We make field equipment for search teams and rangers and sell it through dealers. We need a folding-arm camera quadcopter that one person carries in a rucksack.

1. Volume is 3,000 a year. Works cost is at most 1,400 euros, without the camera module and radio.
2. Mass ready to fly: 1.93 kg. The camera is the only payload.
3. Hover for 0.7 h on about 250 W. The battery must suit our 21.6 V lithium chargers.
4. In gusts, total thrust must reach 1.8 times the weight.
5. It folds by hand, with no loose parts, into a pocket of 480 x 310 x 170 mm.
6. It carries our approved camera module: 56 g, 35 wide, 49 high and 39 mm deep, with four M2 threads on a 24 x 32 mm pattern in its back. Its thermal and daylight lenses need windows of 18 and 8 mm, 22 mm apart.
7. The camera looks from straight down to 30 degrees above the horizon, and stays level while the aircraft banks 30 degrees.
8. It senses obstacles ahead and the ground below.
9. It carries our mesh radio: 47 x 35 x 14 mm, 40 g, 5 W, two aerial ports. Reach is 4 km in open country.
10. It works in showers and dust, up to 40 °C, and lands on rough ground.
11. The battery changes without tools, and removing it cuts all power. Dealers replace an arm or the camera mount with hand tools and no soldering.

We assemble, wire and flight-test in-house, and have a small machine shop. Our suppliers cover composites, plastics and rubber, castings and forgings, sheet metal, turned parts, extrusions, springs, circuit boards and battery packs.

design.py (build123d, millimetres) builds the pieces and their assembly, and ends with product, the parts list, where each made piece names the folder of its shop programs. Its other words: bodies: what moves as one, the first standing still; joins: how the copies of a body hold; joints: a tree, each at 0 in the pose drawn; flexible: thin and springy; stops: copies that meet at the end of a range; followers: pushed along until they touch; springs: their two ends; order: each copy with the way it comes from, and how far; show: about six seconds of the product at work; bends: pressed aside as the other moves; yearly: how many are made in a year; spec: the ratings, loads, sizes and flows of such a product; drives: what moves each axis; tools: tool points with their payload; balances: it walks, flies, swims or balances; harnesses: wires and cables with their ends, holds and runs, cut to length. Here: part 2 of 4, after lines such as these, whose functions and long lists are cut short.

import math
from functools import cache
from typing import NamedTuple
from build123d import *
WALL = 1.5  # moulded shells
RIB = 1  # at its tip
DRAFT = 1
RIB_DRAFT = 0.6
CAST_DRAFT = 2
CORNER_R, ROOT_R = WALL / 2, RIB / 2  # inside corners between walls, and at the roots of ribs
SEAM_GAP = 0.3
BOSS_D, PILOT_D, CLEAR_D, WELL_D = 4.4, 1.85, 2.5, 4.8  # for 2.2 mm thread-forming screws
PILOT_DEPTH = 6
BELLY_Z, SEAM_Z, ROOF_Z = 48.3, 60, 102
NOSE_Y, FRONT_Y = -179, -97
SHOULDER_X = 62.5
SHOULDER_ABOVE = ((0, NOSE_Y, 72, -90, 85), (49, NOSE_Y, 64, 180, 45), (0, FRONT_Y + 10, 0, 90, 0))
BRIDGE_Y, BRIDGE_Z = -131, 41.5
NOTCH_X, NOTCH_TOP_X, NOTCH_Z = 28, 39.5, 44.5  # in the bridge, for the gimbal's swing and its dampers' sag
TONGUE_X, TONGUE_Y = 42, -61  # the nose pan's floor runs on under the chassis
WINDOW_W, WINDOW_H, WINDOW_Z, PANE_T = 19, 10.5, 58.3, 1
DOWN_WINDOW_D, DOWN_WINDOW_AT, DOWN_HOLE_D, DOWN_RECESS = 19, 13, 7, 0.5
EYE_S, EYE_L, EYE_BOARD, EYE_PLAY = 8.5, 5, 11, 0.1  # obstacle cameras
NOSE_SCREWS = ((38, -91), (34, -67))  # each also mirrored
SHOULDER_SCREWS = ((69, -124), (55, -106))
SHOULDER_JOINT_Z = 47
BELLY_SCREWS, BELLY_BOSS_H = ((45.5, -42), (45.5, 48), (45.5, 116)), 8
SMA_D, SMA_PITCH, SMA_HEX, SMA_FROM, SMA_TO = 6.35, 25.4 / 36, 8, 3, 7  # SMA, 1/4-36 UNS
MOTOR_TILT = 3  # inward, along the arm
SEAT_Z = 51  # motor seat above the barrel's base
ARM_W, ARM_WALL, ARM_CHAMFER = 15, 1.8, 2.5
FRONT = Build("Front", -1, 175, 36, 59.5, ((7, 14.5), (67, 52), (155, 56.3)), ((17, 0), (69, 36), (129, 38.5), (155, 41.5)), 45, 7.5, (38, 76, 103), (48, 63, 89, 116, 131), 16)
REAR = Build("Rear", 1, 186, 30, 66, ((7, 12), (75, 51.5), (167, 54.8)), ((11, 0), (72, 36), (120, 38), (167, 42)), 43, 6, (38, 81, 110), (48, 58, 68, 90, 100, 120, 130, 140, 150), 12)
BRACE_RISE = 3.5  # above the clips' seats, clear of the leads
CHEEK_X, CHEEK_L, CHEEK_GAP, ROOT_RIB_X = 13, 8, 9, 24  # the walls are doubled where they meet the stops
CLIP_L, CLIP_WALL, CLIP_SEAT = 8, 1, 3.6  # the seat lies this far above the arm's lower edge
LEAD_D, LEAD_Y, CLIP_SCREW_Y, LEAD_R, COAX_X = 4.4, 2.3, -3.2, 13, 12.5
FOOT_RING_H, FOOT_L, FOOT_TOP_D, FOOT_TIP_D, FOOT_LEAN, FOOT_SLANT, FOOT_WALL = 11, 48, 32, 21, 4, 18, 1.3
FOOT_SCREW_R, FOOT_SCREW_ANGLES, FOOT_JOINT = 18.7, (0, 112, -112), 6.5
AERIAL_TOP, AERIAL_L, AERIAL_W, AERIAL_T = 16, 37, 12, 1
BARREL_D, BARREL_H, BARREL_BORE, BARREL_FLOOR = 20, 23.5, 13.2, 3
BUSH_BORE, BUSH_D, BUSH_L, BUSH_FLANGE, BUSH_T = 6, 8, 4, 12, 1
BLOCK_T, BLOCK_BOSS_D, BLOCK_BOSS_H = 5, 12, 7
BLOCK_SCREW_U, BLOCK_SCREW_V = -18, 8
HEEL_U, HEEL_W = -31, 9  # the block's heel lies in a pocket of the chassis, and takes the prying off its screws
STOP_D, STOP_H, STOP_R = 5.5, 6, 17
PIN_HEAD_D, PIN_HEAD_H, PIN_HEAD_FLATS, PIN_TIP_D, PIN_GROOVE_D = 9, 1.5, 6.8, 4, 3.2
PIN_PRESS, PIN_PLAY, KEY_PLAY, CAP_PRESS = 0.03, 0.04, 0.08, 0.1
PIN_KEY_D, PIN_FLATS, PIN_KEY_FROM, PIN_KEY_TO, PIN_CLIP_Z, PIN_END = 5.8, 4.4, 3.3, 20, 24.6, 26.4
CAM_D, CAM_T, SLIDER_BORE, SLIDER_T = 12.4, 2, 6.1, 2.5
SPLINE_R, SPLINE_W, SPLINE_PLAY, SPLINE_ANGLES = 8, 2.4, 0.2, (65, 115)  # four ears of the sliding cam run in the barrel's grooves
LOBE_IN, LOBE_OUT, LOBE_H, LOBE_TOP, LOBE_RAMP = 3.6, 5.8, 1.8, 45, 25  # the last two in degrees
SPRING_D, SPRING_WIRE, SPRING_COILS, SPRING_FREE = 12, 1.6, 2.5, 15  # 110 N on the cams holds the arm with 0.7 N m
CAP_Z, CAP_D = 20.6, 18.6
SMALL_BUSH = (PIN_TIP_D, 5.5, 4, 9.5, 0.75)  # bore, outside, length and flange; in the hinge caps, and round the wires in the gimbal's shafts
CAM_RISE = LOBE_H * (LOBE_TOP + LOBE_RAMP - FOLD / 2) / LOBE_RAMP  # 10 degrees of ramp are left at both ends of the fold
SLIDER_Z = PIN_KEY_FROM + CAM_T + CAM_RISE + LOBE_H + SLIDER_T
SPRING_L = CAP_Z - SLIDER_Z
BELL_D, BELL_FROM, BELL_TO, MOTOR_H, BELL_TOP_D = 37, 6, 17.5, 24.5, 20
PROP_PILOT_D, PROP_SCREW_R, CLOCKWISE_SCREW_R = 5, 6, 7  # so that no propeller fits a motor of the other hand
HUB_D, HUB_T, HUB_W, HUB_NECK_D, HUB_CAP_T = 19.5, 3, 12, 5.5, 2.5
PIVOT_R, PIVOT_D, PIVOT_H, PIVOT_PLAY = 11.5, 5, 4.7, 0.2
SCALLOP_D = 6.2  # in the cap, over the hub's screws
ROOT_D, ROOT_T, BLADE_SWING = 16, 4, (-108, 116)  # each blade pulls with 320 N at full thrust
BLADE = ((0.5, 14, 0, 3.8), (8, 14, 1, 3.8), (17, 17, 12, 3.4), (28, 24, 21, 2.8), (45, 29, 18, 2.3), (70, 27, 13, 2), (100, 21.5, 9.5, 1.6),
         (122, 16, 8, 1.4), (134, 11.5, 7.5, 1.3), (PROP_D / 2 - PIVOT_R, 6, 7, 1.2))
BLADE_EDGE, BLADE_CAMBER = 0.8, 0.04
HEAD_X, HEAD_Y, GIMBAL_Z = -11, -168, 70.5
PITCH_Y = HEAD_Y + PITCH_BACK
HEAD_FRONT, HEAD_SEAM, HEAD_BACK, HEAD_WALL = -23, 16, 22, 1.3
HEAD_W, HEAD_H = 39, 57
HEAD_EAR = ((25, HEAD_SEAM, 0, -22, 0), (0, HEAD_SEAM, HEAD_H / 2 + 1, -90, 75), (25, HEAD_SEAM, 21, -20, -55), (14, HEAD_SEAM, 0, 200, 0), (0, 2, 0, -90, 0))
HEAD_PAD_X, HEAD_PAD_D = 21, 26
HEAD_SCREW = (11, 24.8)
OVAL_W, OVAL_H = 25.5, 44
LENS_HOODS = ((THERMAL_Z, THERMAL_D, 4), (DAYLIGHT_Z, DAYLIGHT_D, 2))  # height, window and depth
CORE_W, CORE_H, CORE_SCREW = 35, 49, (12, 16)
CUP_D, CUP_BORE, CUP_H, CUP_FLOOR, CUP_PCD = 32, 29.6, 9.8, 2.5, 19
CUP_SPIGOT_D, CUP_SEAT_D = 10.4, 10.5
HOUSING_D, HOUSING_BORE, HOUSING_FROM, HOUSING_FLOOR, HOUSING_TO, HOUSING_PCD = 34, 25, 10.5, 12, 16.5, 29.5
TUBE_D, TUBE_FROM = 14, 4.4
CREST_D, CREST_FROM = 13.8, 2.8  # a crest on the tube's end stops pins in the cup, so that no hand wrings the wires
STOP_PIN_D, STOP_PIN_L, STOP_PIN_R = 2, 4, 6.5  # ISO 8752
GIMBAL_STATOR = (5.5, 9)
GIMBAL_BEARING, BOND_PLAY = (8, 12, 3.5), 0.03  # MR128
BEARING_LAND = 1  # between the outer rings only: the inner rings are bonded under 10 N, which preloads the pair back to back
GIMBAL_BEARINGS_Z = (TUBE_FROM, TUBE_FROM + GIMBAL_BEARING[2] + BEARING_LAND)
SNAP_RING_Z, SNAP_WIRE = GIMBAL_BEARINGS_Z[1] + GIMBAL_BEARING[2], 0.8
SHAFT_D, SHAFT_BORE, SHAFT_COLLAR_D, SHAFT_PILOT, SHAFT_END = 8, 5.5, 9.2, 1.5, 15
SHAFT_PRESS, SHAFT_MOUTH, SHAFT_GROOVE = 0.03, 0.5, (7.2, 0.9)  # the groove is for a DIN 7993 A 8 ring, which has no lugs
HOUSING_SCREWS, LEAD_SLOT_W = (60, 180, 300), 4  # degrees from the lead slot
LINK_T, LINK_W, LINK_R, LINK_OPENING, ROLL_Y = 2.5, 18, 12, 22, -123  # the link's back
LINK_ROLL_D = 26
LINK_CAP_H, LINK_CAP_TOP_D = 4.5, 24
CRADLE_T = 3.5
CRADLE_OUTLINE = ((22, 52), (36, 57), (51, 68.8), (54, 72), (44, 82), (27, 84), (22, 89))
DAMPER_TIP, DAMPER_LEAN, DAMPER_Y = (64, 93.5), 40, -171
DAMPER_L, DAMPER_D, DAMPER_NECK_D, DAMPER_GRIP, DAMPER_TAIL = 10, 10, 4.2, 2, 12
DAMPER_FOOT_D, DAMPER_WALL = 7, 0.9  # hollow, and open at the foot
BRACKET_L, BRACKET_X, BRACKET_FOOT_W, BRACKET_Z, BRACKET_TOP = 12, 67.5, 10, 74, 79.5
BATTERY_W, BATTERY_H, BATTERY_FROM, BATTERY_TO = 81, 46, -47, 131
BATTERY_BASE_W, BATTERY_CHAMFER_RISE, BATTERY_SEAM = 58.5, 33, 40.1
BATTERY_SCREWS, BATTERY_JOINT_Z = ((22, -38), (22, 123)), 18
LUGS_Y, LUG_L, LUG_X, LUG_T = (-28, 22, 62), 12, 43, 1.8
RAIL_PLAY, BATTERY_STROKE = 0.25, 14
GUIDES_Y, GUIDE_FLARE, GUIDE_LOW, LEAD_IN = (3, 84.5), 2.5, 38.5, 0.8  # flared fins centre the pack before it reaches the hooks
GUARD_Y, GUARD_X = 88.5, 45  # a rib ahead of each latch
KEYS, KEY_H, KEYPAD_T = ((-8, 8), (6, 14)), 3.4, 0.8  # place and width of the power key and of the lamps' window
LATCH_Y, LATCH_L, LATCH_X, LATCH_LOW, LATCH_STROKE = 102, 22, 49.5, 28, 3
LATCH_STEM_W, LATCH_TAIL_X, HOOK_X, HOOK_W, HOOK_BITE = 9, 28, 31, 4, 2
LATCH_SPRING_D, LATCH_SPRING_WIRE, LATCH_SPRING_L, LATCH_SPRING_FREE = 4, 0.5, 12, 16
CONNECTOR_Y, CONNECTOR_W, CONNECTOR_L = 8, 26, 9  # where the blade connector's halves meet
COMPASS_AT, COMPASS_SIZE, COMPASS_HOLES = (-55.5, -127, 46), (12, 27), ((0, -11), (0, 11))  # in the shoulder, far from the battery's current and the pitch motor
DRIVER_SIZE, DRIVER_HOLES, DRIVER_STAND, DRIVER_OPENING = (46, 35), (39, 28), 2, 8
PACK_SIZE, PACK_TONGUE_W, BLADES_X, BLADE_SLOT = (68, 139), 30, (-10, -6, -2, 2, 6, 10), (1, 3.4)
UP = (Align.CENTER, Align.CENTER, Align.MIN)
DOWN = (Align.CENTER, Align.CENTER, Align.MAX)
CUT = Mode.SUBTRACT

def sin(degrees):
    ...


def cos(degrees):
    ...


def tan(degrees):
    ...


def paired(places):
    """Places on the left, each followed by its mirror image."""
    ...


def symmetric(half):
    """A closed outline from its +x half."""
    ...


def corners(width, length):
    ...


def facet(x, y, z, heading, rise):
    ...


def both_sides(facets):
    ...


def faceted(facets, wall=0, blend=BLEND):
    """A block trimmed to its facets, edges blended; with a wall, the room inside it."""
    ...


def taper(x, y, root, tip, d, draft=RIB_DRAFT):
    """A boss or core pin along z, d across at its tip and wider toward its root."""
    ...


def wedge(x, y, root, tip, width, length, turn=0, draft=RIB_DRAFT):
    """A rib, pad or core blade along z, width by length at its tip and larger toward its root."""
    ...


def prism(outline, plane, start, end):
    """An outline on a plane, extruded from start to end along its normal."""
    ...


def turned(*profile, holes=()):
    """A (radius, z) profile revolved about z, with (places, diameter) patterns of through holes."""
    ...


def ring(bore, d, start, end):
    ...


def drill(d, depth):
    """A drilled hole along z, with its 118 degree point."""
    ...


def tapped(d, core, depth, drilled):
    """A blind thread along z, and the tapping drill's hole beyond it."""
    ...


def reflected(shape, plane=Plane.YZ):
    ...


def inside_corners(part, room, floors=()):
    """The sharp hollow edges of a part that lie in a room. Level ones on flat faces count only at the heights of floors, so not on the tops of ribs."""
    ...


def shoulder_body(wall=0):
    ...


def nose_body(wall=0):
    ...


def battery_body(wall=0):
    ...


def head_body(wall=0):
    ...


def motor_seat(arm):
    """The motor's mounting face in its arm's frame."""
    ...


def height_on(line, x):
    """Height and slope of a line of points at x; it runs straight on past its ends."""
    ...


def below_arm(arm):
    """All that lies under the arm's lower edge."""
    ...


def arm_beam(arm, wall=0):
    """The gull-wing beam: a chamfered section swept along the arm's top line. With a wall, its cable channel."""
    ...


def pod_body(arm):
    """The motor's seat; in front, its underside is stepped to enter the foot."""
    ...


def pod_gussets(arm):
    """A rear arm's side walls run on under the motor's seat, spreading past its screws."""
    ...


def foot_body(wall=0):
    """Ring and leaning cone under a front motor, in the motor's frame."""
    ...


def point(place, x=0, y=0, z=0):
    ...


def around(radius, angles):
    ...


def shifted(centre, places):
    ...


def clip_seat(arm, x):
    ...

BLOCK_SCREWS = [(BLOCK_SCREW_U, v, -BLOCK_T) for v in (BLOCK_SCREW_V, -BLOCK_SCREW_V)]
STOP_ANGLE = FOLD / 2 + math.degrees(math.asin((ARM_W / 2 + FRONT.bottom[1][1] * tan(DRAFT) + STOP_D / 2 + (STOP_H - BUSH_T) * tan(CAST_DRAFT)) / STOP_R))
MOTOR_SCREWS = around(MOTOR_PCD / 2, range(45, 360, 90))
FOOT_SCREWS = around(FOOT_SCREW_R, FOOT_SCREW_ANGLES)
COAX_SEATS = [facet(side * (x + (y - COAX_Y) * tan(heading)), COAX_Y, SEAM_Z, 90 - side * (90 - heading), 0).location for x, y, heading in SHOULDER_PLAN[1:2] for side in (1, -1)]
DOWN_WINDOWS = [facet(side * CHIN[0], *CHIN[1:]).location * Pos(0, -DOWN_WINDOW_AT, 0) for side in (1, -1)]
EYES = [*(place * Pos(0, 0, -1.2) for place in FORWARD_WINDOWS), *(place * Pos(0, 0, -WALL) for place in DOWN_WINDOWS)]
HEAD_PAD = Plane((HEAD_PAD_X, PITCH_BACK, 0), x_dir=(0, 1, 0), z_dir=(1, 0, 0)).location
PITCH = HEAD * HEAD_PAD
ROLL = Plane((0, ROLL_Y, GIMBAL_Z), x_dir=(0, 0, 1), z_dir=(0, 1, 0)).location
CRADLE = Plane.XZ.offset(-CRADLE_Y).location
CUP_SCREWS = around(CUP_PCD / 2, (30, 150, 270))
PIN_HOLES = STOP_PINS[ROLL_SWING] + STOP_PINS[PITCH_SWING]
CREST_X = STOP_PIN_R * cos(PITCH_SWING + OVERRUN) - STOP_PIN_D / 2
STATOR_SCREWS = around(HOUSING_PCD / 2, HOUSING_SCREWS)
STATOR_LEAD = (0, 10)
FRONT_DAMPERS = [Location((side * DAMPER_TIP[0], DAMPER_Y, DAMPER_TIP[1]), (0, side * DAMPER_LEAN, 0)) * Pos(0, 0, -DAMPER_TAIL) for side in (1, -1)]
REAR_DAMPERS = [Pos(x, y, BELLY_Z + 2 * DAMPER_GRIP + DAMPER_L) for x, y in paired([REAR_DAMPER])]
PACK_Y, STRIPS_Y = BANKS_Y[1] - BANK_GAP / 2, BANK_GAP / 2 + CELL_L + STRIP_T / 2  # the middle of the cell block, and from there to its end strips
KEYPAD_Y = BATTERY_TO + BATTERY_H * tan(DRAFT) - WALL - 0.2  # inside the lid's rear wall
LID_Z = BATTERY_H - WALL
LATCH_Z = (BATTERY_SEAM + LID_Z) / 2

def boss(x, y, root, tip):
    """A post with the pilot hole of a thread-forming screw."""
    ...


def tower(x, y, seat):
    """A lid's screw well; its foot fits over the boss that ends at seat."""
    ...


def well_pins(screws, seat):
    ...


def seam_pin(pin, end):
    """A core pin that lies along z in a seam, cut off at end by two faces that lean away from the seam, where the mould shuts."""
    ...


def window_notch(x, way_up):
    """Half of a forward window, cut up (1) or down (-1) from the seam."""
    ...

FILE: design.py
def coax_neck(start, end):
    """A bulkhead jack's neck; its flat keeps it from turning."""
    with BuildPart() as neck:
        with BuildSketch(Plane.XY.offset(start)):
            Circle(SMA_D / 2)
            with Locations((0, 0.3 - SMA_D)):
                Rectangle(SMA_D, SMA_D, mode=CUT)
        extrude(amount=end - start)
    return neck.part


def coax_holes():
    return [seat * seam_pin(coax_neck(-2, 2), 1) for seat in COAX_SEATS]


def nose_notches():
    return [prism(symmetric(((NOTCH_X, NOTCH_Z), (NOTCH_TOP_X - 0.5, SEAM_Z - 3), (NOTCH_TOP_X, SEAM_Z + 1))), Plane.XZ, -BRIDGE_Y - 4, -BRIDGE_Y + 2),
            wedge(0, FRONT_Y, SEAM_Z + 1, BRIDGE_Z + WALL, 2 * TONGUE_X - 3, 6, draft=3), window_notch(SHOULDER_X, -1), window_notch(-SHOULDER_X, -1), *coax_holes()]


def down_window_seats():
    r = DOWN_WINDOW_D / 2 + 0.1
    return [place * turned((0, -WALL - 0.2), (DOWN_HOLE_D / 2, -WALL - 0.2), (DOWN_HOLE_D / 2 + 0.3, -DOWN_RECESS), (r, -DOWN_RECESS), (r + 0.3, 0.5), (0, 0.5))
            for place in DOWN_WINDOWS]


@cache
def make_nose_pan():
    tongue_l, rib_top, cheeks = TONGUE_Y - FRONT_Y + WALL, SEAM_Z - 5, [hand * (EYE_S / 2 + EYE_PLAY + 0.6) for hand in (1, -1)]
    with BuildPart() as inside:
        add([boss(x, y, 30, SHOULDER_JOINT_Z) for x, y in paired(SHOULDER_SCREWS)])
        add([wedge(eye.position.X + x, eye.position.Y + 0.4, 30, eye.position.Z + EYE_L - 1, 1.2, 6) for eye in EYES[2:] for x in cheeks])  # these square the lower cameras
        for side in (1, -1):
            add([wedge(side * SHOULDER_X + x, NOSE_Y + 6.3, 30, WINDOW_Z - EYE_S / 2, 1.4, 4) for x in (-2.2, 2.2)])  # camera seat
            add([wedge(side * SHOULDER_X + x, NOSE_Y + 8, 30, SEAM_Z, 1.2, 7.4) for x in cheeks])  # these square the forward camera, and its board drops into their slots
            add(wedge(side * SHOULDER_X, EYES[0].position.Y + EYE_L + 0.5, SEAM_Z + 1, WINDOW_Z - EYE_BOARD / 2 - 0.2, EYE_BOARD + 3, 1 + EYE_PLAY), mode=CUT)
        for x, y in shifted(COMPASS_AT, COMPASS_HOLES):
            add([taper(x, y, 30, COMPASS_AT[2], 3.6), taper(x, y, COMPASS_AT[2], COMPASS_AT[2] + 2.2, 2.2)])
        add(nose_body(WALL / 2), mode=Mode.INTERSECT)
    with BuildPart() as ribs:  # the tongue's, which run on to both walls of the bridge
        add([wedge(side * (TONGUE_X - 1 - (rib_top - BELLY_Z) * tan(RIB_DRAFT)), (BRIDGE_Y + FRONT_Y) / 2, 30, rib_top, 1.4, FRONT_Y - BRIDGE_Y) for side in (1, -1)])
        add(nose_body(WALL / 2), mode=Mode.INTERSECT)
        add([wedge(side * (TONGUE_X - 1.5), TONGUE_Y - tongue_l / 2 - 3.2, BRIDGE_Z + 1, BELLY_Z, 2.4, tongue_l + 5.6) for side in (1, -1)])
    with BuildPart() as pan:
        add(nose_body())
        add([taper(x, y, 35.4, 32.6, 1.6, 15) for x, y in paired([(65.5, -132)])])  # pips that keep the lower windows off the ground
        add(nose_body(WALL), mode=CUT)
        split(bisect_by=Plane.XY.offset(SEAM_Z), keep=Keep.BOTTOM)
        add(nose_notches() + down_window_seats(), mode=CUT)
        add([wedge(0, TONGUE_Y - tongue_l / 2, BRIDGE_Z + WALL, BRIDGE_Z, 2 * TONGUE_X - 0.4, tongue_l), ribs.part])
        over_tongue = wedge(0, FRONT_Y, BELLY_Z, BRIDGE_Z + WALL - 0.2, 2 * TONGUE_X - 4.4, 2 * (TONGUE_Y - FRONT_Y))
        fillet(inside_corners(pan.part, nose_body(WALL - 0.2) + over_tongue, (BRIDGE_Z + WALL,)), ROOT_R)
        add([inside.part, *(boss(x, y, BRIDGE_Z + 1, BELLY_Z) for x, y in paired(NOSE_SCREWS))])
    return pan.part


@cache
def make_left_shoulder_lid():
    with BuildPart() as inside:
        add([tower(x, y, SHOULDER_JOINT_Z) for x, y in SHOULDER_SCREWS])
        add(taper(BRACKET_X, DAMPER_Y, BRACKET_Z, BRACKET_Z - 6.5, 6.6))
        for top in SHOULDER_ABOVE[:2]:
            split(bisect_by=facet(*top).offset(-WALL / 2), keep=Keep.BOTTOM)
    with BuildPart() as lid:
        add(shoulder_body())
        add(wedge(BRACKET_X, DAMPER_Y + 0.8, BRACKET_Z - 2.2, BRACKET_Z, BRACKET_FOOT_W + 1, BRACKET_L + 1.6, draft=3))  # the damper bracket's seat
        add(wedge(BRACKET_X, DAMPER_Y + BRACKET_L / 2 + 0.8, BRACKET_Z - 1, BRACKET_Z + 1.5, BRACKET_FOOT_W - 2, 1.2))  # which it lies square against
        add(shoulder_body(WALL), mode=CUT)
        split(bisect_by=Plane.XY.offset(SEAM_Z), keep=Keep.TOP)
        split(bisect_by=facet(0, FRONT_Y - SEAM_GAP, SEAM_Z, 90, RIB_DRAFT), keep=Keep.BOTTOM)
        add([window_notch(SHOULDER_X, 1), coax_holes()[0]], mode=CUT)
        add(inside.part)
        add(well_pins(SHOULDER_SCREWS, SHOULDER_JOINT_Z), mode=CUT)
        with Locations((BRACKET_X, DAMPER_Y, BRACKET_Z)):
            Cylinder(1.75, 5.4, align=DOWN, mode=CUT)  # for an M2.5 insert
    return lid.part


@cache
def make_right_shoulder_lid():
    return reflected(make_left_shoulder_lid())


def rail_windows():
    """The room of each battery lug, open to the top of the belly plate."""
    return [wedge(x, y + 1, BELLY_Z + 1, BATTERY_H - LUG_T - RAIL_PLAY, 3.5, LUG_L + 2, draft=DRAFT) for x, y in paired((LUG_X + RAIL_PLAY - 1.75, y) for y in LUGS_Y)]


@cache
def make_belly_plate():
    under, half, catch = BATTERY_H + RAIL_PLAY, LUG_X + 2.4, HOOK_X + HOOK_W + 0.5
    tooth = ((catch, 124), (catch, LATCH_Y + 10), (catch - HOOK_BITE - 0.5, LATCH_Y + 5), (catch - HOOK_BITE - 0.5, LATCH_Y + 3.2), (catch, LATCH_Y + 3.2), (catch, 84))
    hook_z, flank = BATTERY_H - LUG_T - RAIL_PLAY - 1.7, LUG_X - 2.1
    with BuildPart() as hooks:
        add([wedge(LUG_X, y - 0.9, under + 0.5, hook_z, 4.2, LUG_L + 1.8, draft=DRAFT) for y in LUGS_Y])
        split(bisect_by=facet(flank + LEAD_IN, 0, hook_z, 180, -45), keep=Keep.BOTTOM)
    with BuildPart() as guides:
        add([wedge(LUG_X, y, under + 0.5, GUIDE_LOW, 4.2, 1.8) for y in GUIDES_Y])
        split(bisect_by=facet(flank + GUIDE_FLARE, 0, GUIDE_LOW, 180, -33), keep=Keep.BOTTOM)
    with BuildPart() as plate:
        with BuildSketch(Plane.XY.offset(under)) as plan:
            Polygon(*symmetric(((half, BATTERY_FROM), (half, 87), (half - 3, 91), (half - 3, BATTERY_TO))), align=None)
            fillet(plan.vertices(), 3)
            with Locations(*paired((x - 1.5, y) for x, y in BELLY_SCREWS)):
                SlotOverall(9, 6)
            with Locations(*paired(BELLY_SCREWS)):
                Circle(CLEAR_D / 2, mode=CUT)
            with Locations((0, -21), (0, 19), (0, 59)):
                RectangleRounded(2 * catch, 35, 5, mode=CUT)
            Polygon(*symmetric(tooth[::-1]), align=None, mode=CUT)  # the latches ride over these teeth and drop in ahead of them
        extrude(amount=BELLY_Z - under)
        add([hooks.part, reflected(hooks.part), guides.part, reflected(guides.part)])
        add([wedge(x, y + (LUG_L + BATTERY_STROKE) / 2 - 1, under + 0.5, BATTERY_H - LUG_T - RAIL_PLAY, 1.6, BATTERY_STROKE, draft=DRAFT)  # these lead the lugs into the hooks
             for x, y in paired((LUG_X + RAIL_PLAY + 0.9, y) for y in LUGS_Y)])
        add(rail_windows(), mode=CUT)
    return plate.part


@cache
def make_forward_window():
    with BuildPart() as pane:
        with BuildSketch():
            RectangleRounded(WINDOW_W + 2, WINDOW_H + 2, 2)
        extrude(amount=PANE_T)
    return pane.part


@cache
def make_lower_window():
    with BuildPart() as pane:
        Cylinder(DOWN_WINDOW_D / 2, PANE_T, align=UP)
    return pane.part


# ================================================================ arms
def lead_slot(arm):
    """Where the motor's leads drop through the pod's floor into the channel."""
    return wedge(arm.length - LEAD_R - 1.3, 0, SEAT_Z - 8, SEAT_Z + 1, 9.4, 8, draft=3)


def coax_entry(arm):
    """Where the aerial's cable drops into a front arm, beside the barrel."""
    return [taper(COAX_X, 0, BARREL_H, arm.top[0][1] - 0.5, 2, DRAFT)] * (arm is FRONT)


@cache
def arm_moulding(arm):
    """An arm that folds anticlockwise, before its pilot holes are drilled."""
    seat, bore, bush = motor_seat(arm), BELL_D / 2 + 0.9, BUSH_D / 2
    with BuildPart() as ribs:
        for x in arm.clips:  # a bridge for each clip to bear on, and its screw's boss
            clip = clip_seat(arm, x)
            at, slope = clip.position, height_on(arm.bottom, x)[1]
            with BuildPart(mode=Mode.PRIVATE) as bridge:
                add(wedge(at.X, 0, SEAT_Z + 8, at.Z - 5, 1.4, ARM_W))
                add(wedge(at.X - 3 * sin(slope), CLIP_SCREW_Y - 0.6, SEAT_Z + 8, at.Z - 5, BOSS_D + 6 * sin(slope), 5))
                split(bisect_by=Plane(clip), keep=Keep.TOP)
            add(bridge.part)
        for k, x in enumerate(arm.braces):  # diagonal ribs keep the open channel from twisting
            with BuildPart(mode=Mode.PRIVATE) as brace:
                add(wedge(x, 0, SEAT_Z + 8, height_on(arm.bottom, x)[0], RIB, 1.5 * ARM_W, 45 * (-1) ** k))
                split(bisect_by=Plane(clip_seat(arm, x)).offset(BRACE_RISE), keep=Keep.TOP)
            add(brace.part)
        add(wedge(ROOT_RIB_X, 0, SEAT_Z + 8, height_on(arm.bottom, ROOT_RIB_X)[0] + 8, RIB, ARM_W))
        add([wedge(CHEEK_X, side * (CHEEK_GAP / 2 + ARM_WALL), BARREL_H, -1, CHEEK_L, 2 * ARM_WALL, draft=DRAFT) for side in (1, -1)])
        add(arm_beam(arm, ARM_WALL / 2), mode=Mode.INTERSECT)
        add(below_arm(arm), mode=CUT)
    with BuildPart() as moulding:
        add(arm_beam(arm))
        add(arm_beam(arm, ARM_WALL), mode=CUT)
        add(ribs.part)
        add(taper(0, 0, 0, BARREL_H, BARREL_D - 2 * BARREL_H * tan(DRAFT), DRAFT))
        add(turned((0, 0), (bush + 0.3, 0), (bush, 0.3), (bush, BARREL_FLOOR), (BARREL_BORE / 2 - 0.17, BARREL_FLOOR),
                   (BARREL_BORE / 2, BARREL_H - 3), (BARREL_BORE / 2, BARREL_H - 0.4), (BARREL_BORE / 2 + 0.4, BARREL_H), (0, BARREL_H)), mode=CUT)
        add([wedge(0, 0, BARREL_H, SLIDER_Z - SLIDER_T - CAM_RISE - 0.2, 2 * SPLINE_R + SPLINE_PLAY, SPLINE_W + SPLINE_PLAY, angle) for angle in SPLINE_ANGLES], mode=CUT)
        add(seat * pod_body(arm))
        add(seat * turned((0, 0), (bore, 0), (bore + 10 * tan(MOTOR_TILT + DRAFT), 10), (0, 10)), mode=CUT)
        if arm is FRONT:
            add([seat * taper(x, y, -0.5, -FOOT_JOINT, 4, MOTOR_TILT + DRAFT) for x, y in FOOT_SCREWS])
        else:
            add(pod_gussets(arm))
            add(seat * taper(9, 0, -2, -7, 2.6, 12))  # rest for the folded arm
        add([lead_slot(arm), *coax_entry(arm)], mode=CUT)
        with Locations(*[tuple(point(seat, x, y, -1.25)) for x, y in MOTOR_SCREWS]):
            Cylinder(1.7, 3, mode=CUT)
        with Locations(tuple(point(seat, z=-1.25))):  # drain, and room for the shaft's clip
            Cylinder(4, 3.2, mode=CUT)
    return moulding.part


def arm_pilots(arm):
    """Mouths of the drilled pilot holes; each runs along its z."""
    return [*(clip_seat(arm, x) * Pos(0, CLIP_SCREW_Y, 0) for x in arm.clips), *(motor_seat(arm) * Pos(x, y, -FOOT_JOINT) for x, y in FOOT_SCREWS if arm is FRONT)]


@cache
def drilled_arm(arm):
    with BuildPart() as drilled:
        add(arm_moulding(arm))
        add([mouth * drill(PILOT_D, PILOT_DEPTH + 0.8) for mouth in arm_pilots(arm)], mode=CUT)
    return drilled.part


def make_front_left_arm():
    return drilled_arm(FRONT)


@cache
def make_front_right_arm():
    return reflected(drilled_arm(FRONT), Plane.XZ)


@cache
def make_rear_left_arm():
    return reflected(drilled_arm(REAR), Plane.XZ)


def make_rear_right_arm():
    return drilled_arm(REAR)


@cache
def make_lead_clip():
    """A saddle under the leads, with a flange for its screw; z = 0 bears on the arm."""
    r = LEAD_D / 2
    with BuildPart() as clip:
        with BuildSketch(Plane.YZ):
            with Locations((LEAD_Y, -r)):
                Circle(r + CLIP_WALL)
                Trapezoid(2 * (r + CLIP_WALL), r, 90 + DRAFT, align=(Align.CENTER, Align.MIN))
            with Locations((CLIP_SCREW_Y - 2.2, 0)):
                Rectangle(LEAD_Y - CLIP_SCREW_Y, 1.4, align=(Align.MIN, Align.MAX))
            with Locations((LEAD_Y, -r)):
                Circle(r, mode=CUT)
                Trapezoid(LEAD_D, r, 90 + DRAFT, align=(Align.CENTER, Align.MIN), mode=CUT)
            Rectangle(20, 10, align=(Align.CENTER, Align.MIN), mode=CUT)
        extrude(amount=CLIP_L, both=True)
        for heading in (0, 180):
            split(bisect_by=facet(cos(heading) * CLIP_L / 2, 0, 0, heading, -6), keep=Keep.BOTTOM)
        with Locations((0, CLIP_SCREW_Y, 0)):
            Hole(CLEAR_D / 2)
    return clip.part


def foot_notches():
    """For the arm, and a breather in the seam."""
    return [wedge(-FRONT.pod_d / 2 + 1, 0, 1, -9, 6, ARM_W + 0.3, draft=3), wedge(FRONT.pod_d / 2, 0, 1, -1.8, 4, 10, draft=3)]


def foot_wells():
    return [taper(x, y, -FOOT_RING_H - 0.5, -FOOT_JOINT - WALL, 4.5) for x, y in FOOT_SCREWS]


@cache
def make_foot():
    slot_z = -AERIAL_TOP - AERIAL_L
    with BuildPart() as inside:
        add([taper(x, y, -FOOT_RING_H, -FOOT_JOINT, 6.6) for x, y in FOOT_SCREWS])
        add(wedge(0, 0, -FOOT_RING_H - FOOT_L, slot_z + 8, FOOT_TOP_D, 1.2))
        add(wedge(-FOOT_LEAN, 0, slot_z + 9, slot_z, AERIAL_T + 0.2, 3), mode=CUT)  # holds the aerial
        add(foot_body(FOOT_WALL / 2), mode=Mode.INTERSECT)
    with BuildPart() as foot:
        add(foot_body())
        add([foot_body(FOOT_WALL), *foot_notches()], mode=CUT)
        add(inside.part)
        add(foot_wells(), mode=CUT)
        with Locations(*[(x, y, -FOOT_JOINT) for x, y in FOOT_SCREWS]):
            Cylinder(CLEAR_D / 2, WALL, align=DOWN, mode=CUT)
    return foot.part


# ================================================================ fold hinges
def pin_head_slot():
    """Clocks the pin, and with it the fixed cam, by the flats of its head."""
    return wedge(0, 0, -BLOCK_BOSS_H - PIN_HEAD_H - 0.5, -BLOCK_BOSS_H, BLOCK_BOSS_D + 1, PIN_HEAD_FLATS + KEY_PLAY, draft=CAST_DRAFT)


def double_d(d, flats):
    with BuildSketch() as section:
        Circle(d / 2)
        Rectangle(d + 1, flats, mode=Mode.INTERSECT)
    return section.sketch


@cache
def hinge_block_casting():
    """x points outward, to the middle of the fold; z = 0 carries the arm's bush."""
    stops = around(STOP_R, (STOP_ANGLE, -STOP_ANGLE))
    (u, v), back = stops[0], BLOCK_SCREW_U - 4.2
    head, tang = ((8, 3), (u + 3, v + 4), (u - 4.2, v + 3.4)), ((0, BLOCK_SCREW_V + 4.2), (back, BLOCK_SCREW_V + 4.2))
    heel = ((BLOCK_SCREW_U + 4, HEEL_W / 2), (HEEL_U, HEEL_W / 2))
    with BuildPart() as block:
        for half in (head, tang, heel):
            with BuildSketch(Plane.XY.offset(-BLOCK_T)) as plan:
                Polygon(*half, *((x, -y) for x, y in reversed(half)), align=None)
                fillet(plan.vertices(), 1 if half is heel else 3)
            extrude(amount=BLOCK_T, taper=CAST_DRAFT)
        add(taper(0, 0, -BLOCK_T, -BLOCK_BOSS_H - PIN_HEAD_H, BLOCK_BOSS_D - 1, 6))
        add(pin_head_slot(), mode=CUT)
        add([taper(x, y, 0, STOP_H, STOP_D, CAST_DRAFT) for x, y in stops])
        add([taper(0, 0, -BLOCK_BOSS_H, 0, 4.6, CAST_DRAFT), taper(0, 0, -BLOCK_BOSS_H, 1 - BLOCK_BOSS_H, 4.7, 45)], mode=CUT)  # cored, with a lead-in for the pin
    return block.part


@cache
def make_hinge_block():
    with BuildPart() as block:
        add(hinge_block_casting())
        Hole(BUSH_BORE / 2)
        with Locations(*BLOCK_SCREWS):
            Cylinder(1.5, BLOCK_T, align=UP, mode=CUT)  # M3
    return block.part


@cache
def make_hinge_pin():
    """Pressed into the block from below. Head and shank have their flats in line, so that it fits either way round, as both cams do."""
    under, tight, free, tip = -BUSH_T - BLOCK_BOSS_H, (BUSH_BORE + PIN_PRESS) / 2, (BUSH_BORE - PIN_PLAY) / 2, (PIN_TIP_D - PIN_PLAY) / 2
    with BuildPart() as pin:
        add(turned((0, under), (tight, under), (tight, -BUSH_T - 0.5), (free, -BUSH_T), (free, PIN_KEY_FROM), (tip, PIN_KEY_FROM), (tip, PIN_END - 0.3), (tip - 0.3, PIN_END), (0, PIN_END)))
        for d, flats, start, end in ((PIN_HEAD_D, PIN_HEAD_FLATS, under - PIN_HEAD_H, under), (PIN_KEY_D, PIN_FLATS, PIN_KEY_FROM, PIN_KEY_TO)):
            with BuildSketch(Plane.XY.offset(start)):
                add(double_d(d, flats))
            extrude(amount=end - start)
        add(turned((tip, PIN_KEY_TO), (tip + 1, PIN_KEY_TO - 1), (tip + 1, PIN_KEY_TO)), mode=CUT)  # leads the cams on
        add(ring(PIN_GROOVE_D, PIN_HEAD_D, PIN_CLIP_Z, PIN_CLIP_Z + 0.65), mode=CUT)  # DIN 6799 3.2
    return pin.part


def lobes(z):
    """Two opposite lobes with helical ramps, standing on a face at z."""
    with BuildPart() as lobe:
        with BuildSketch(Plane.XZ.rotated((0, 0, -LOBE_TOP / 2 - LOBE_RAMP - 2))):
            with Locations((LOBE_IN, z - 0.5)):
                Rectangle(LOBE_OUT - LOBE_IN, LOBE_H + 0.5, align=(Align.MIN, Align.MIN))
        revolve(axis=Axis.Z, revolution_arc=LOBE_TOP + 2 * LOBE_RAMP + 4)
        for hand in (1, -1):
            for share in (-0.2, 0.15, 0.5, 0.85, 1.2):
                with BuildSketch(Plane.XZ.rotated((0, 0, hand * (LOBE_TOP / 2 + share * LOBE_RAMP)))):
                    with Locations((LOBE_IN - 0.5, z + LOBE_H * (1 - share))):
                        Rectangle(LOBE_OUT - LOBE_IN + 1, 2 * LOBE_H, align=(Align.MIN, Align.MIN))
            loft(mode=CUT)
    return [lobe.part, lobe.part.rotate(Axis.Z, 180)]


@cache
def make_fixed_cam():
    """Keyed on the pin's flats, and seated on the shoulder where they end."""
    with BuildPart() as cam:
        with BuildSketch():
            Circle(CAM_D / 2)
            add(double_d(PIN_KEY_D + KEY_PLAY, PIN_FLATS + KEY_PLAY), mode=CUT)
        extrude(amount=CAM_T)
        add(lobes(CAM_T))
    return cam.part


@cache
def make_sliding_cam():
    """It turns with the arm, whose grooves drive its ears at 7 mm from the pin."""
    with BuildPart() as cam:
        with BuildSketch():
            Circle(CAM_D / 2)
            for angle in SPLINE_ANGLES:
                RectangleRounded(2 * SPLINE_R, SPLINE_W, 0.4, rotation=angle)
            Circle(SLIDER_BORE / 2, mode=CUT)
        extrude(amount=SLIDER_T)
        chamfer(cam.edges().group_by(Axis.Z)[-1], 0.3)
        add(lobes(SLIDER_T))
    return cam.part

@cache
def make_hinge_spring():
    return ring(SPRING_D - 2 * SPRING_WIRE, SPRING_D, 0, SPRING_L)


@cache
def make_hinge_cap():
    """Pressed into the barrel: the spring's upper seat, and the carrier of the upper bush."""
    _, d, top, flange, sunk = SMALL_BUSH
    r, rim = (BARREL_BORE + CAP_PRESS) / 2, BARREL_H - CAP_Z
    return turned((d / 2, 0), (r - 0.4, 0), (r, 0.5), (r, rim), (CAP_D / 2, rim), (CAP_D / 2, top - 0.4), (CAP_D / 2 - 0.4, top), (flange / 2 + 0.2, top),
                  (flange / 2 + 0.1, top - sunk), (d / 2 + 0.3, top - sunk), (d / 2, top - sunk - 0.3))


# ================================================================ propellers
@cache
def hub_casting():
    with BuildPart() as hub:
        add(taper(0, 0, 0, HUB_T, HUB_D, CAST_DRAFT))
        with BuildSketch():
            SlotCenterToCenter(2 * PIVOT_R, HUB_W)
        extrude(amount=HUB_T, taper=CAST_DRAFT)
        add(taper(0, 0, HUB_T, HUB_T + PIVOT_H, HUB_NECK_D, CAST_DRAFT))
        add([taper(x, 0, HUB_T, HUB_T + PIVOT_H, PIVOT_D - 0.1) for x in (PIVOT_R, -PIVOT_R)])
    return hub.part


@cache
def drilled_hub(screw_r):
    """Both hands share the casting; the screws' spacing tells them apart."""
    with BuildPart() as hub:
        add(hub_casting())
        add(drill(PROP_PILOT_D + 0.1, 2), mode=CUT)
        with Locations((0, screw_r), (0, -screw_r)):
            Hole(1.6)
        with Locations(*paired([(PIVOT_R, 0)])):
            Hole(1.25)  # M2.5
    return hub.part


def make_propeller_hub():
    return drilled_hub(PROP_SCREW_R)


def make_clockwise_hub():
    return drilled_hub(CLOCKWISE_SCREW_R)


@cache
def make_hub_cap():
    with BuildPart() as cap:
        with BuildSketch() as plan:
            SlotCenterToCenter(2 * PIVOT_R, HUB_W)
            with Locations((0, PROP_SCREW_R), (0, -PROP_SCREW_R)):
                Circle(SCALLOP_D / 2, mode=CUT)
            fillet([v for v in plan.vertices() if 1 < abs(v.X) < SCALLOP_D], 1.5)
        extrude(amount=HUB_CAP_T)
        with Locations(*paired([(PIVOT_R, 0, HUB_CAP_T)])):
            CounterSinkHole(1.35, 2.8, counter_sink_angle=90)
    return cap.part


def blade_section(x, chord, pitch):
    """The plane of one section, its x along the chord toward the leading edge."""
    return Plane((x, -0.12 * (chord - BLADE[0][1]), 0), x_dir=(0, cos(pitch), sin(pitch)), z_dir=(1, 0, 0))


@cache
def make_anticlockwise_blade():
    with BuildPart() as blade:
        for x, chord, pitch, thickness in BLADE:
            half, camber = chord / 2, BLADE_CAMBER * max(chord - BLADE[0][1], 0)
            edge = Vector(sin(pitch), cos(pitch)) * BLADE_EDGE / 2  # both edges end in an upright land
            with BuildSketch(blade_section(x, chord, pitch)):
                with BuildLine():
                    back, face = (Spline(Vector(half, 0) + edge * up, (0.75 * half, 0.44 * camber + up * 0.38 * thickness), (0.3 * half, 0.91 * camber + up * thickness / 2),
                                         (-0.4 * half, 0.84 * camber + up * 0.39 * thickness), Vector(-half, 0) + edge * up) for up in (1, -1))
                    Line(back @ 0, face @ 0)
                    Line(back @ 1, face @ 1)
                make_face()
        loft()
        Cylinder(ROOT_D / 2, ROOT_T)
        Hole((PIVOT_D + PIVOT_PLAY) / 2)
    return blade.part


@cache
def make_clockwise_blade():
    return reflected(make_anticlockwise_blade(), Plane.XZ)


# ================================================================ gimbal
@cache
def make_damper_bracket():
    top = FRONT_DAMPERS[0].position
    along, down = Vector(cos(DAMPER_LEAN), -sin(DAMPER_LEAN)), Vector(-sin(DAMPER_LEAN), -cos(DAMPER_LEAN)) * DAMPER_GRIP
    eye, outer = Vector(top.X - BRACKET_X, top.Z), BRACKET_FOOT_W / 2
    profile = (eye - along * 7, eye + along * (top.Z - BRACKET_TOP) / sin(DAMPER_LEAN), (outer - 2, BRACKET_TOP), (outer, BRACKET_TOP - 2.5), (outer, BRACKET_Z),
               eye + down + along * (top.Z + down.Y - BRACKET_Z) / sin(DAMPER_LEAN), eye + down - along * 7)
    with BuildPart() as bracket:
        add(prism(profile, Plane.XZ, -BRACKET_L / 2, BRACKET_L / 2))
        fillet(bracket.edges().filter_by(Axis.Y), 0.5)
        with Locations((0, 0, BRACKET_TOP)):
            Hole(1.35)
        with Locations(Pos(-BRACKET_X, -DAMPER_Y, 0) * FRONT_DAMPERS[0]):
            Hole(DAMPER_NECK_D / 2)
    return bracket.part


@cache
def make_damper():
    """A hollow ball of 30 Shore A silicone between two necks; it is pulled in by the tail, which starts at z = 0."""
    neck, foot, r, upper, lower = DAMPER_NECK_D / 2, DAMPER_FOOT_D / 2, DAMPER_D / 2, -DAMPER_GRIP, -DAMPER_GRIP - DAMPER_L
    under = lower - DAMPER_GRIP
    with BuildPart() as damper:
        with BuildSketch(Plane.XZ):
            with BuildLine():
                Polyline((foot, upper - 1.6), (r, upper - 1), (r, upper), (neck, upper), (neck, 0), (3.4, 0), (3.4, 0.8), (1.8, 4.5), (1.6, DAMPER_TAIL), (0, DAMPER_TAIL),
                         (0, under - 1.6), (foot, under - 1.6), (foot + 1.2, under - 0.6), (foot + 1.2, under), (foot, under), (foot, lower), (r, lower), (r, lower + 1), (foot, lower + 1.6))
                ThreePointArc((foot, lower + 1.6), (r - 0.2, (upper + lower) / 2), (foot, upper - 1.6))
            make_face()
        revolve(axis=Axis.Z)
        add(damper_core(), mode=CUT)
    return damper.part


def damper_core(reach=5):
    """The ball's room and its mouth, which stretches by half to come off."""
    mouth, top, bottom = DAMPER_FOOT_D / 2 - DAMPER_WALL, -DAMPER_GRIP - 1.8, 1.8 - DAMPER_GRIP - DAMPER_L
    with BuildPart() as core:
        with BuildSketch(Plane.XZ):
            with BuildLine():
                Polyline((mouth, top), (mouth - 0.6, top + 0.4), (0, top + 0.4), (0, bottom - DAMPER_GRIP - reach), (mouth, bottom - DAMPER_GRIP - reach), (mouth, bottom))
                ThreePointArc((mouth, bottom), (DAMPER_D / 2 - 0.2 - DAMPER_WALL, (top + bottom) / 2), (mouth, top))
            make_face()
        revolve(axis=Axis.Z)
    return core.part


def cradle_eyes():
    """The middle of each damper's hole, in the cradle's frame."""
    return [CRADLE.inverse() * place * Pos(0, 0, z) for places, z in ((FRONT_DAMPERS, -1.5 * DAMPER_GRIP - DAMPER_L), (REAR_DAMPERS, -DAMPER_GRIP / 2)) for place in places]


@cache
def cradle_moulding():
    """z points ahead from the roll motor's seat; y is the height above the battery's base."""
    centre = (0, GIMBAL_Z)
    with BuildPart() as cradle:
        with BuildSketch() as wall:
            Polygon(*symmetric(CRADLE_OUTLINE), align=None)
            fillet(wall.vertices(), 1.5)
        extrude(amount=-CRADLE_T)
        for eye in cradle_eyes():
            x, y, z = eye.position
            side = math.copysign(1, x)
            if z > 0:  # two arms reach forward beside the head, each on a gusset
                add(wedge(x, y, -1, z + 6, DAMPER_D - 0.2, DAMPER_GRIP - 0.1, -side * DAMPER_LEAN))
                with BuildPart(mode=Mode.PRIVATE) as gusset:
                    add(wedge(x - side * 4 * sin(DAMPER_LEAN), y - 4 * cos(DAMPER_LEAN), -1, z - 14, 1.2, 8, -side * DAMPER_LEAN))
                    split(bisect_by=facet(x, y, z - 14, -90 - side * DAMPER_LEAN, 9), keep=Keep.BOTTOM)
                add(gusset.part)
            else:  # two ears reach back under the hood
                add(wedge(x, y, -1, z - 6, DAMPER_D + 1, DAMPER_GRIP - 0.1))
        add([taper(x, y, -1, -CRADLE_T - DRIVER_STAND, BOSS_D) for x, y in shifted(centre, corners(*DRIVER_HOLES))])
        with BuildSketch():  # spigot for the stator housing
            with Locations(centre):
                Circle(HOUSING_BORE / 2 - 0.1)
        extrude(amount=0.8)
        for places, d in (([centre], LINK_OPENING), (shifted(centre, [(y, x) for x, y in STATOR_SCREWS]), 2.2), (shifted(centre, corners(*DRIVER_HOLES)), PILOT_D)):
            with Locations(*places):
                Hole(d / 2)
    return cradle.part


@cache
def make_gimbal_cradle():
    with BuildPart() as cradle:
        add(cradle_moulding())
        for eyes, d in ((cradle_eyes()[:2], DAMPER_FOOT_D), (cradle_eyes()[2:], DAMPER_NECK_D)):
            with Locations(*eyes):
                Cylinder(d / 2, 2 * DAMPER_GRIP, mode=CUT)
    return cradle.part


@cache
def make_rotor_cup():
    """Carries a gimbal motor's magnets; z = 0 is screwed to what it turns."""
    return turned((SHAFT_D / 2, -SHAFT_PILOT), (CUP_SPIGOT_D / 2 - 0.3, -SHAFT_PILOT), (CUP_SPIGOT_D / 2, 0.3 - SHAFT_PILOT), (CUP_SPIGOT_D / 2, 0),
                  (CUP_D / 2 - 0.5, 0), (CUP_D / 2, 0.5), (CUP_D / 2, CUP_H), (CUP_BORE / 2 + 0.3, CUP_H), (CUP_BORE / 2, CUP_H - 0.3),
                  (CUP_BORE / 2, CUP_FLOOR), (SHAFT_D / 2 + 0.3, CUP_FLOOR), (SHAFT_D / 2, CUP_FLOOR - 0.3), holes=[(CUP_SCREWS, 2.2), (PIN_HOLES, STOP_PIN_D)])


@cache
def make_gimbal_shaft():
    """Hollow for the wires, with both mouths countersunk."""
    r, tight, bore, groove = (SHAFT_D - BOND_PLAY) / 2, (SHAFT_D + SHAFT_PRESS) / 2, SHAFT_BORE / 2, SHAFT_GROOVE[0] / 2
    return turned((bore, SHAFT_MOUTH - SHAFT_PILOT), (bore + SHAFT_MOUTH, -SHAFT_PILOT), (tight - 0.3, -SHAFT_PILOT), (tight, 0.3 - SHAFT_PILOT), (tight, CUP_FLOOR),
                  (SHAFT_COLLAR_D / 2, CUP_FLOOR), (SHAFT_COLLAR_D / 2, TUBE_FROM), (r, TUBE_FROM), (r, SNAP_RING_Z), (groove, SNAP_RING_Z),
                  (groove, SNAP_RING_Z + SHAFT_GROOVE[1]), (r, SNAP_RING_Z + SHAFT_GROOVE[1]), (r, SHAFT_END - 0.3), (r - 0.3, SHAFT_END),
                  (bore + SHAFT_MOUTH, SHAFT_END), (bore, SHAFT_END - SHAFT_MOUTH))


@cache
def make_stator_housing():
    """Stator on the tube, bearings in it, and the angle sensor in the pocket behind."""
    seat, lip, r, land = (GIMBAL_BEARING[1] + BOND_PLAY) / 2, GIMBAL_BEARING[1] / 2 - 0.5, HOUSING_D / 2, GIMBAL_BEARINGS_Z[1]
    with BuildPart() as housing:
        add(turned((seat, CREST_FROM + 0.3), (seat + 0.3, CREST_FROM), (CREST_D / 2, CREST_FROM), (CREST_D / 2, TUBE_FROM), (TUBE_D / 2, TUBE_FROM + 0.3),
                   (TUBE_D / 2, GIMBAL_STATOR[1]), (TUBE_D / 2 + 0.8, GIMBAL_STATOR[1]),
                   (TUBE_D / 2 + 0.8, HOUSING_FROM), (r - 0.5, HOUSING_FROM), (r, HOUSING_FROM + 0.5), (r, HOUSING_TO), (HOUSING_BORE / 2, HOUSING_TO),
                   (HOUSING_BORE / 2, HOUSING_FLOOR), (seat + 0.3, HOUSING_FLOOR), (seat, HOUSING_FLOOR - 0.3), (seat, land), (lip, land),
                   (lip, land - BEARING_LAND), (seat, land - BEARING_LAND), holes=[(STATOR_SCREWS, 2), ([STATOR_LEAD], 3.5)]))
        with Locations((r, 0, HOUSING_TO)):
            Box(12, LEAD_SLOT_W, LEAD_SLOT_W, align=DOWN, mode=CUT)
        with Locations((CREST_X, 0, TUBE_FROM)):
            Box(TUBE_D, 2 * TUBE_D, TUBE_FROM, align=(Align.MIN, Align.CENTER, Align.MAX), mode=CUT)
    return housing.part


@cache
def make_roll_link():
    """From the roll motor's cup round the head's corner to the pitch motor's housing."""
    side, back = PITCH * Pos(0, 0, HOUSING_TO), ROLL * Pos(0, 0, -LINK_T)
    x, y = side.position.X - LINK_R, back.position.Y - LINK_R
    with BuildPart() as link:
        with BuildSketch(Plane(side)):
            add(link_end(y - PITCH_Y, HOUSING_D + 1, LINK_OPENING, STATOR_SCREWS, 2.2))
        extrude(amount=LINK_T)
        with BuildSketch(Plane(back * Rot(0, 0, 90))):
            add(link_end(x, LINK_ROLL_D, CUP_SEAT_D, [(v, -u) for u, v in CUP_SCREWS], 2))
        extrude(amount=LINK_T)
        with BuildSketch(Plane.XZ.offset(-y)):
            with Locations((x + LINK_R + LINK_T / 2, GIMBAL_Z)):
                Rectangle(LINK_T, LINK_W)
        revolve(axis=Axis((x, y, 0), (0, 0, 1)), revolution_arc=90)
    return link.part


def link_end(reach, d, opening, screws, screw_d):
    """One flat end of the roll link: a disc, and the strap that runs along x to the bend."""
    with BuildSketch() as end:
        Circle(d / 2)
        Rectangle(reach, LINK_W, align=(Align.MIN, Align.CENTER))
        fillet([v for v in end.vertices() if 1 < v.X < reach - 0.1 and abs(v.Y) > 1], 6)
        Circle(opening / 2, mode=CUT)
        with Locations(*screws):
            Circle(screw_d / 2, mode=CUT)
    return end.sketch


@cache
def make_link_cap():
    r = HOUSING_D / 2 + 0.5
    with BuildPart() as cap:
        add(turned((LINK_OPENING / 2 + 0.4, 0), (r, 0), (r - 0.1, 1.2), (LINK_CAP_TOP_D / 2, LINK_CAP_H), (0, LINK_CAP_H), (0, LINK_CAP_H - 1.2),
                   (LINK_OPENING / 2, LINK_CAP_H - 1.2), holes=[(STATOR_SCREWS, 2.2)]))
        add([taper(x, y, LINK_CAP_H + 1, 1.2, 4.4, 3) for x, y in STATOR_SCREWS], mode=CUT)
    return cap.part


def head_screws():
    return corners(2 * HEAD_SCREW[0], 2 * HEAD_SCREW[1])


def head_section(y):
    """A plane across the head, looking back from the lenses."""
    return Plane((0, y, 0), x_dir=(-1, 0, 0), z_dir=(0, 1, 0))


@cache
def head_casting():
    with BuildPart() as pad:  # for the pitch motor's cup, with stock to mill
        add(head_section(0).location * wedge(0.5 - HEAD_W / 2, 0, HEAD_SEAM + 1, -HEAD_PAD_D / 2, 2 * (HEAD_PAD_X - HEAD_W / 2) + 1.5, HEAD_PAD_D, draft=DRAFT))
        chamfer(pad.edges().filter_by(Axis.X).group_by(Axis.Y)[0], 7)
    with BuildPart() as bosses:
        add([head_section(0).location * wedge(x, z + math.copysign(2, z), HEAD_FRONT, HEAD_SEAM, 4.2, 8.2, draft=DRAFT) for x, z in head_screws()])
        add(head_body(HEAD_WALL / 2), mode=Mode.INTERSECT)
    with BuildPart() as shell:
        add([head_body(), pad.part, faceted((*HEAD_EAR, (0, HEAD_SEAM + 1, 0, 90, 0)), 0, 0)])
        with BuildSketch(head_section(HEAD_FRONT + 0.5)):  # raised rim of the lens recess
            SlotOverall(OVAL_H + 2.4, OVAL_W + 2.4, rotation=90)
        extrude(amount=-1.1)
        add(head_body(HEAD_WALL), mode=CUT)
        add(bosses.part)
        split(bisect_by=head_section(HEAD_SEAM), keep=Keep.BOTTOM)
        with BuildSketch(head_section(HEAD_FRONT + HEAD_WALL)):
            SlotOverall(OVAL_H, OVAL_W, rotation=90)
        extrude(amount=-3, mode=CUT)
    return shell.part


@cache
def make_head_shell():
    with BuildPart() as shell:
        add(head_casting())
        with Locations(HEAD_PAD):
            Box(2 * CUP_D, CUP_D + 1, 6, align=UP, mode=CUT)
            Cylinder(CUP_SEAT_D / 2, 5, align=DOWN, mode=CUT)
            with Locations(*CUP_SCREWS):
                Cylinder(1, 5, align=DOWN, mode=CUT)  # M2
        add([Pos(x, HEAD_SEAM, z) * Rot(90, 0, 0) * tapped(1.6, 1.25, 5, 6.5) for x, z in head_screws()], mode=CUT)
    return shell.part


def head_lid_body(wall=0):
    leaning = ((HEAD_W / 2, HEAD_SEAM, 0, 3, 0), (0, HEAD_SEAM, HEAD_H / 2, 90, 87), (0, HEAD_SEAM, -HEAD_H / 2, 90, -87),
               (HEAD_W / 2 - 2, HEAD_SEAM, HEAD_H / 2, 4, 45), (HEAD_W / 2 - 2, HEAD_SEAM, -HEAD_H / 2, 4, -45))
    return faceted(both_sides((*leaning, (0, HEAD_BACK, 0, 90, 0), (0, HEAD_SEAM - 4, 0, -90, 0))), wall)


def head_lid_wells():
    return [head_section(0).location * taper(x, z, HEAD_BACK + 1, HEAD_SEAM + 2, 3.5, CAST_DRAFT) for x, z in head_screws()]


@cache
def head_lid_casting():
    with BuildPart() as lid:
        add(head_lid_body())
        add(head_lid_body(HEAD_WALL), mode=CUT)
        split(bisect_by=head_section(HEAD_SEAM), keep=Keep.TOP)
        add([head_section(0).location * taper(x, z, HEAD_BACK - 1, HEAD_SEAM, 5.8, CAST_DRAFT) for x, z in head_screws()])
        add(head_lid_wells(), mode=CUT)
    return lid.part


@cache
def make_head_lid():
    with BuildPart() as lid:
        add(head_lid_casting())
        with BuildSketch(head_section(HEAD_SEAM)):
            for places, d in ((head_screws(), 1.8), (corners(2 * CORE_SCREW[0], 2 * CORE_SCREW[1]), 2.2)):
                with Locations(*places):
                    Circle(d / 2)
        extrude(amount=HEAD_BACK - HEAD_SEAM, mode=CUT)
    return lid.part


@cache
def make_lens_bezel():
    """The dark floor of the lens recess, with a hood for each lens; z points into the head."""
    with BuildPart() as bezel:
        with BuildSketch():
            SlotOverall(OVAL_H + 2, OVAL_W + 2, rotation=90)
        extrude(amount=1.2)
        for y, d, depth in LENS_HOODS:
            add(Pos(0, y) * turned((0, 1), (d / 2 + 0.5 * depth + 0.8, 1), (d / 2 + 1, depth), (d / 2 + 0.9, depth + 0.8), (0, depth + 0.8)))
            add(Pos(0, y) * turned((0, 0), (d / 2 - 1 + 0.6 * depth, 0), (d / 2 - 1, depth - 0.5), (d / 2 - 1, depth), (d / 2 + 0.05, depth), (d / 2 + 0.05, depth + 1), (0, depth + 1)), mode=CUT)
    return bezel.part


# ================================================================ battery
@cache
def make_battery_tub():
    with BuildPart() as guards:
        add(wedge(0, GUARD_Y, BATTERY_SEAM, BATTERY_JOINT_Z, 2 * GUARD_X, RIB))
        for slope in both_sides(((GUARD_X, 0, LATCH_LOW, 0, -BATTERY_CHAMFER_RISE),)):
            split(bisect_by=facet(*slope), keep=Keep.BOTTOM)
    with BuildPart() as tub:
        add([battery_body(), guards.part])
        add(battery_body(WALL), mode=CUT)
        split(bisect_by=Plane.XY.offset(BATTERY_SEAM), keep=Keep.BOTTOM)
        for x, y in paired(BATTERY_SCREWS):  # bosses, tied to the end walls
            end = BATTERY_FROM + 0.8 if y < 0 else BATTERY_TO - 0.8
            add(boss(x, y, 1, BATTERY_JOINT_Z))
            add(wedge(x, (y + end) / 2 + math.copysign(0.8, y), 1, BATTERY_JOINT_Z - 3, RIB, abs(end - y) - 1.6))
        for end in (1, -1):  # the cell block stands between these
            add(wedge(0, PACK_Y + end * (STRIPS_Y + 1), 1, 7, BATTERY_BASE_W - 3, RIB))
    return tub.part


def battery_lid_room():
    inset = 2 * (WALL + 0.2)
    with BuildPart() as room:
        add(wedge(0, (BATTERY_FROM + BATTERY_TO) / 2, BATTERY_SEAM - 1, LID_Z, BATTERY_W - inset, BATTERY_TO - BATTERY_FROM + 2 * BATTERY_H * tan(DRAFT) - inset, draft=DRAFT))
        fillet(room.edges().filter_by_position(Axis.Z, BATTERY_SEAM, BATTERY_H), CORNER_R)
        add(wedge(0, KEYPAD_Y - 1, BATTERY_SEAM - 1, LID_Z, PACK_TONGUE_W + 0.4, 2, draft=DRAFT))  # a square seat for the keypad's flange
        add(wedge(0, LATCH_Y, BATTERY_SEAM - 1, LID_Z, BATTERY_W + 3, LATCH_STEM_W + 0.4, draft=DRAFT))
        add([wedge(x, BATTERY_TO, BATTERY_SEAM - 1, BATTERY_SEAM + KEY_H + 0.3, width + 0.3, 4, draft=DRAFT) for x, width in KEYS])
    return room.part


@cache
def make_battery_lid():
    root, spring_seat = BATTERY_H - 0.5, LATCH_TAIL_X - LATCH_SPRING_L
    with BuildPart() as lid:
        add(battery_body())
        split(bisect_by=Plane.XY.offset(BATTERY_SEAM), keep=Keep.TOP)
        for edge in both_sides(((BATTERY_W / 2 - LEAD_IN, 0, BATTERY_H, 0, 45),)):
            split(bisect_by=facet(*edge), keep=Keep.BOTTOM)
        lug = ((LUG_L / 2, 0), (-LUG_L / 2, 0), (-LUG_L / 2, LEAD_IN - LUG_T), (2 * LEAD_IN - LUG_L / 2, -LUG_T), (LUG_L / 2, -LUG_T))
        with Locations(*[(0, y, BATTERY_H) for y in LUGS_Y]):
            add(prism(lug, Plane.YZ, -LUG_X, LUG_X))
        add(battery_lid_room(), mode=CUT)
        add([tower(x, y, BATTERY_JOINT_Z) for x, y in paired(BATTERY_SCREWS)])
        split(bisect_by=Plane.XY.offset(BATTERY_H), keep=Keep.BOTTOM)
        for side in (1, -1):  # guides for each latch, and a cage for its spring
            add(wedge(side * (spring_seat - 0.63), LATCH_Y, root, BATTERY_SEAM, 1.2, LATCH_SPRING_D + 3.2))
            for hand in (1, -1):
                add(wedge(side * 32, LATCH_Y + hand * (LATCH_STEM_W / 2 + 0.9), root, BATTERY_SEAM, 15, 1.2))
                add(wedge(side * (spring_seat + 3.5), LATCH_Y + hand * (LATCH_SPRING_D / 2 + 0.8), root, BATTERY_SEAM, 8, RIB))
        add([wedge(x, KEYPAD_Y - KEYPAD_T - 1.05, root, BATTERY_SEAM + 1.5, RIB, 2) for x in (-14, -2, 14)])  # the keypad's flange is tucked behind these
        add(well_pins(paired(BATTERY_SCREWS), BATTERY_JOINT_Z), mode=CUT)
        with BuildSketch(Plane.XY.offset(LID_Z)):
            with Locations((0, CONNECTOR_Y + CONNECTOR_L / 2)):
                Rectangle(CONNECTOR_W + 0.5, CONNECTOR_L + 0.5)
            with Locations(*paired([(HOOK_X + (HOOK_W - LATCH_STROKE) / 2, LATCH_Y)])):
                Rectangle(HOOK_W + LATCH_STROKE, 6.5)
        extrude(amount=WALL, mode=CUT)
    return lid.part


@cache
def make_battery_latch():
    """Squeezed inward along -x; z = 0 is its spring's axis."""
    high, low, skirt = (LID_Z - BATTERY_SEAM) / 2 - 0.12, LATCH_LOW - LATCH_Z, BATTERY_W / 2 + LATCH_STROKE + 0.5
    with BuildPart() as latch:
        for tip in (high, low):  # paddle, with a cheek at each end and three grip ribs
            add(wedge(LATCH_X - 1.8, 0, 0, tip, 1.8, LATCH_L - 1))
            add([wedge((skirt + LATCH_X) / 2 - 0.2, y, 0, tip, LATCH_X - skirt - 0.4, 1.6) for y in (0.8 - LATCH_L / 2, LATCH_L / 2 - 0.8)])
            add([wedge(LATCH_X - 0.8, y, 0, tip, 1.6, 1.4) for y in (-4.5, 0, 4.5)])
        with Locations((LATCH_TAIL_X, 0, 0)):
            Box(LATCH_X - 2 - LATCH_TAIL_X, LATCH_STEM_W, 2 * high, align=(Align.MIN, Align.CENTER, Align.CENTER))
            Box(5, 2, 2)  # peg in the spring
        with Locations((HOOK_X + HOOK_W / 2, 0, high)):
            Box(HOOK_W, 6, BATTERY_H - LATCH_Z - high, align=UP)
        add(wedge(HOOK_X + HOOK_W / 2, 0, BATTERY_H - LATCH_Z, BELLY_Z - 0.2 - LATCH_Z, HOOK_W - 0.1, 5.9))
        add(wedge((LATCH_TAIL_X + LATCH_X) / 2 - 1, 0, -high - 1, high - 2, LATCH_X - LATCH_TAIL_X - 6, LATCH_STEM_W - 4, draft=DRAFT), mode=CUT)
    return latch.part


@cache
def make_latch_spring():
    return ring(LATCH_SPRING_D - 2 * LATCH_SPRING_WIRE, LATCH_SPRING_D, 0, LATCH_SPRING_L)


@cache
def make_keypad():
    """Translucent silicone: the power key, and a window for the four charge lamps. z points out through the lid's wall."""
    with BuildPart() as keypad:
        with BuildSketch():
            RectangleRounded(PACK_TONGUE_W, KEY_H + 1.4, 1)
        extrude(amount=-KEYPAD_T)
        with BuildSketch():
            for x, width in KEYS:
                with Locations((x, 0)):
                    RectangleRounded(width, KEY_H, 0.6)
        extrude(amount=WALL + 0.9, taper=DRAFT)
    return keypad.part
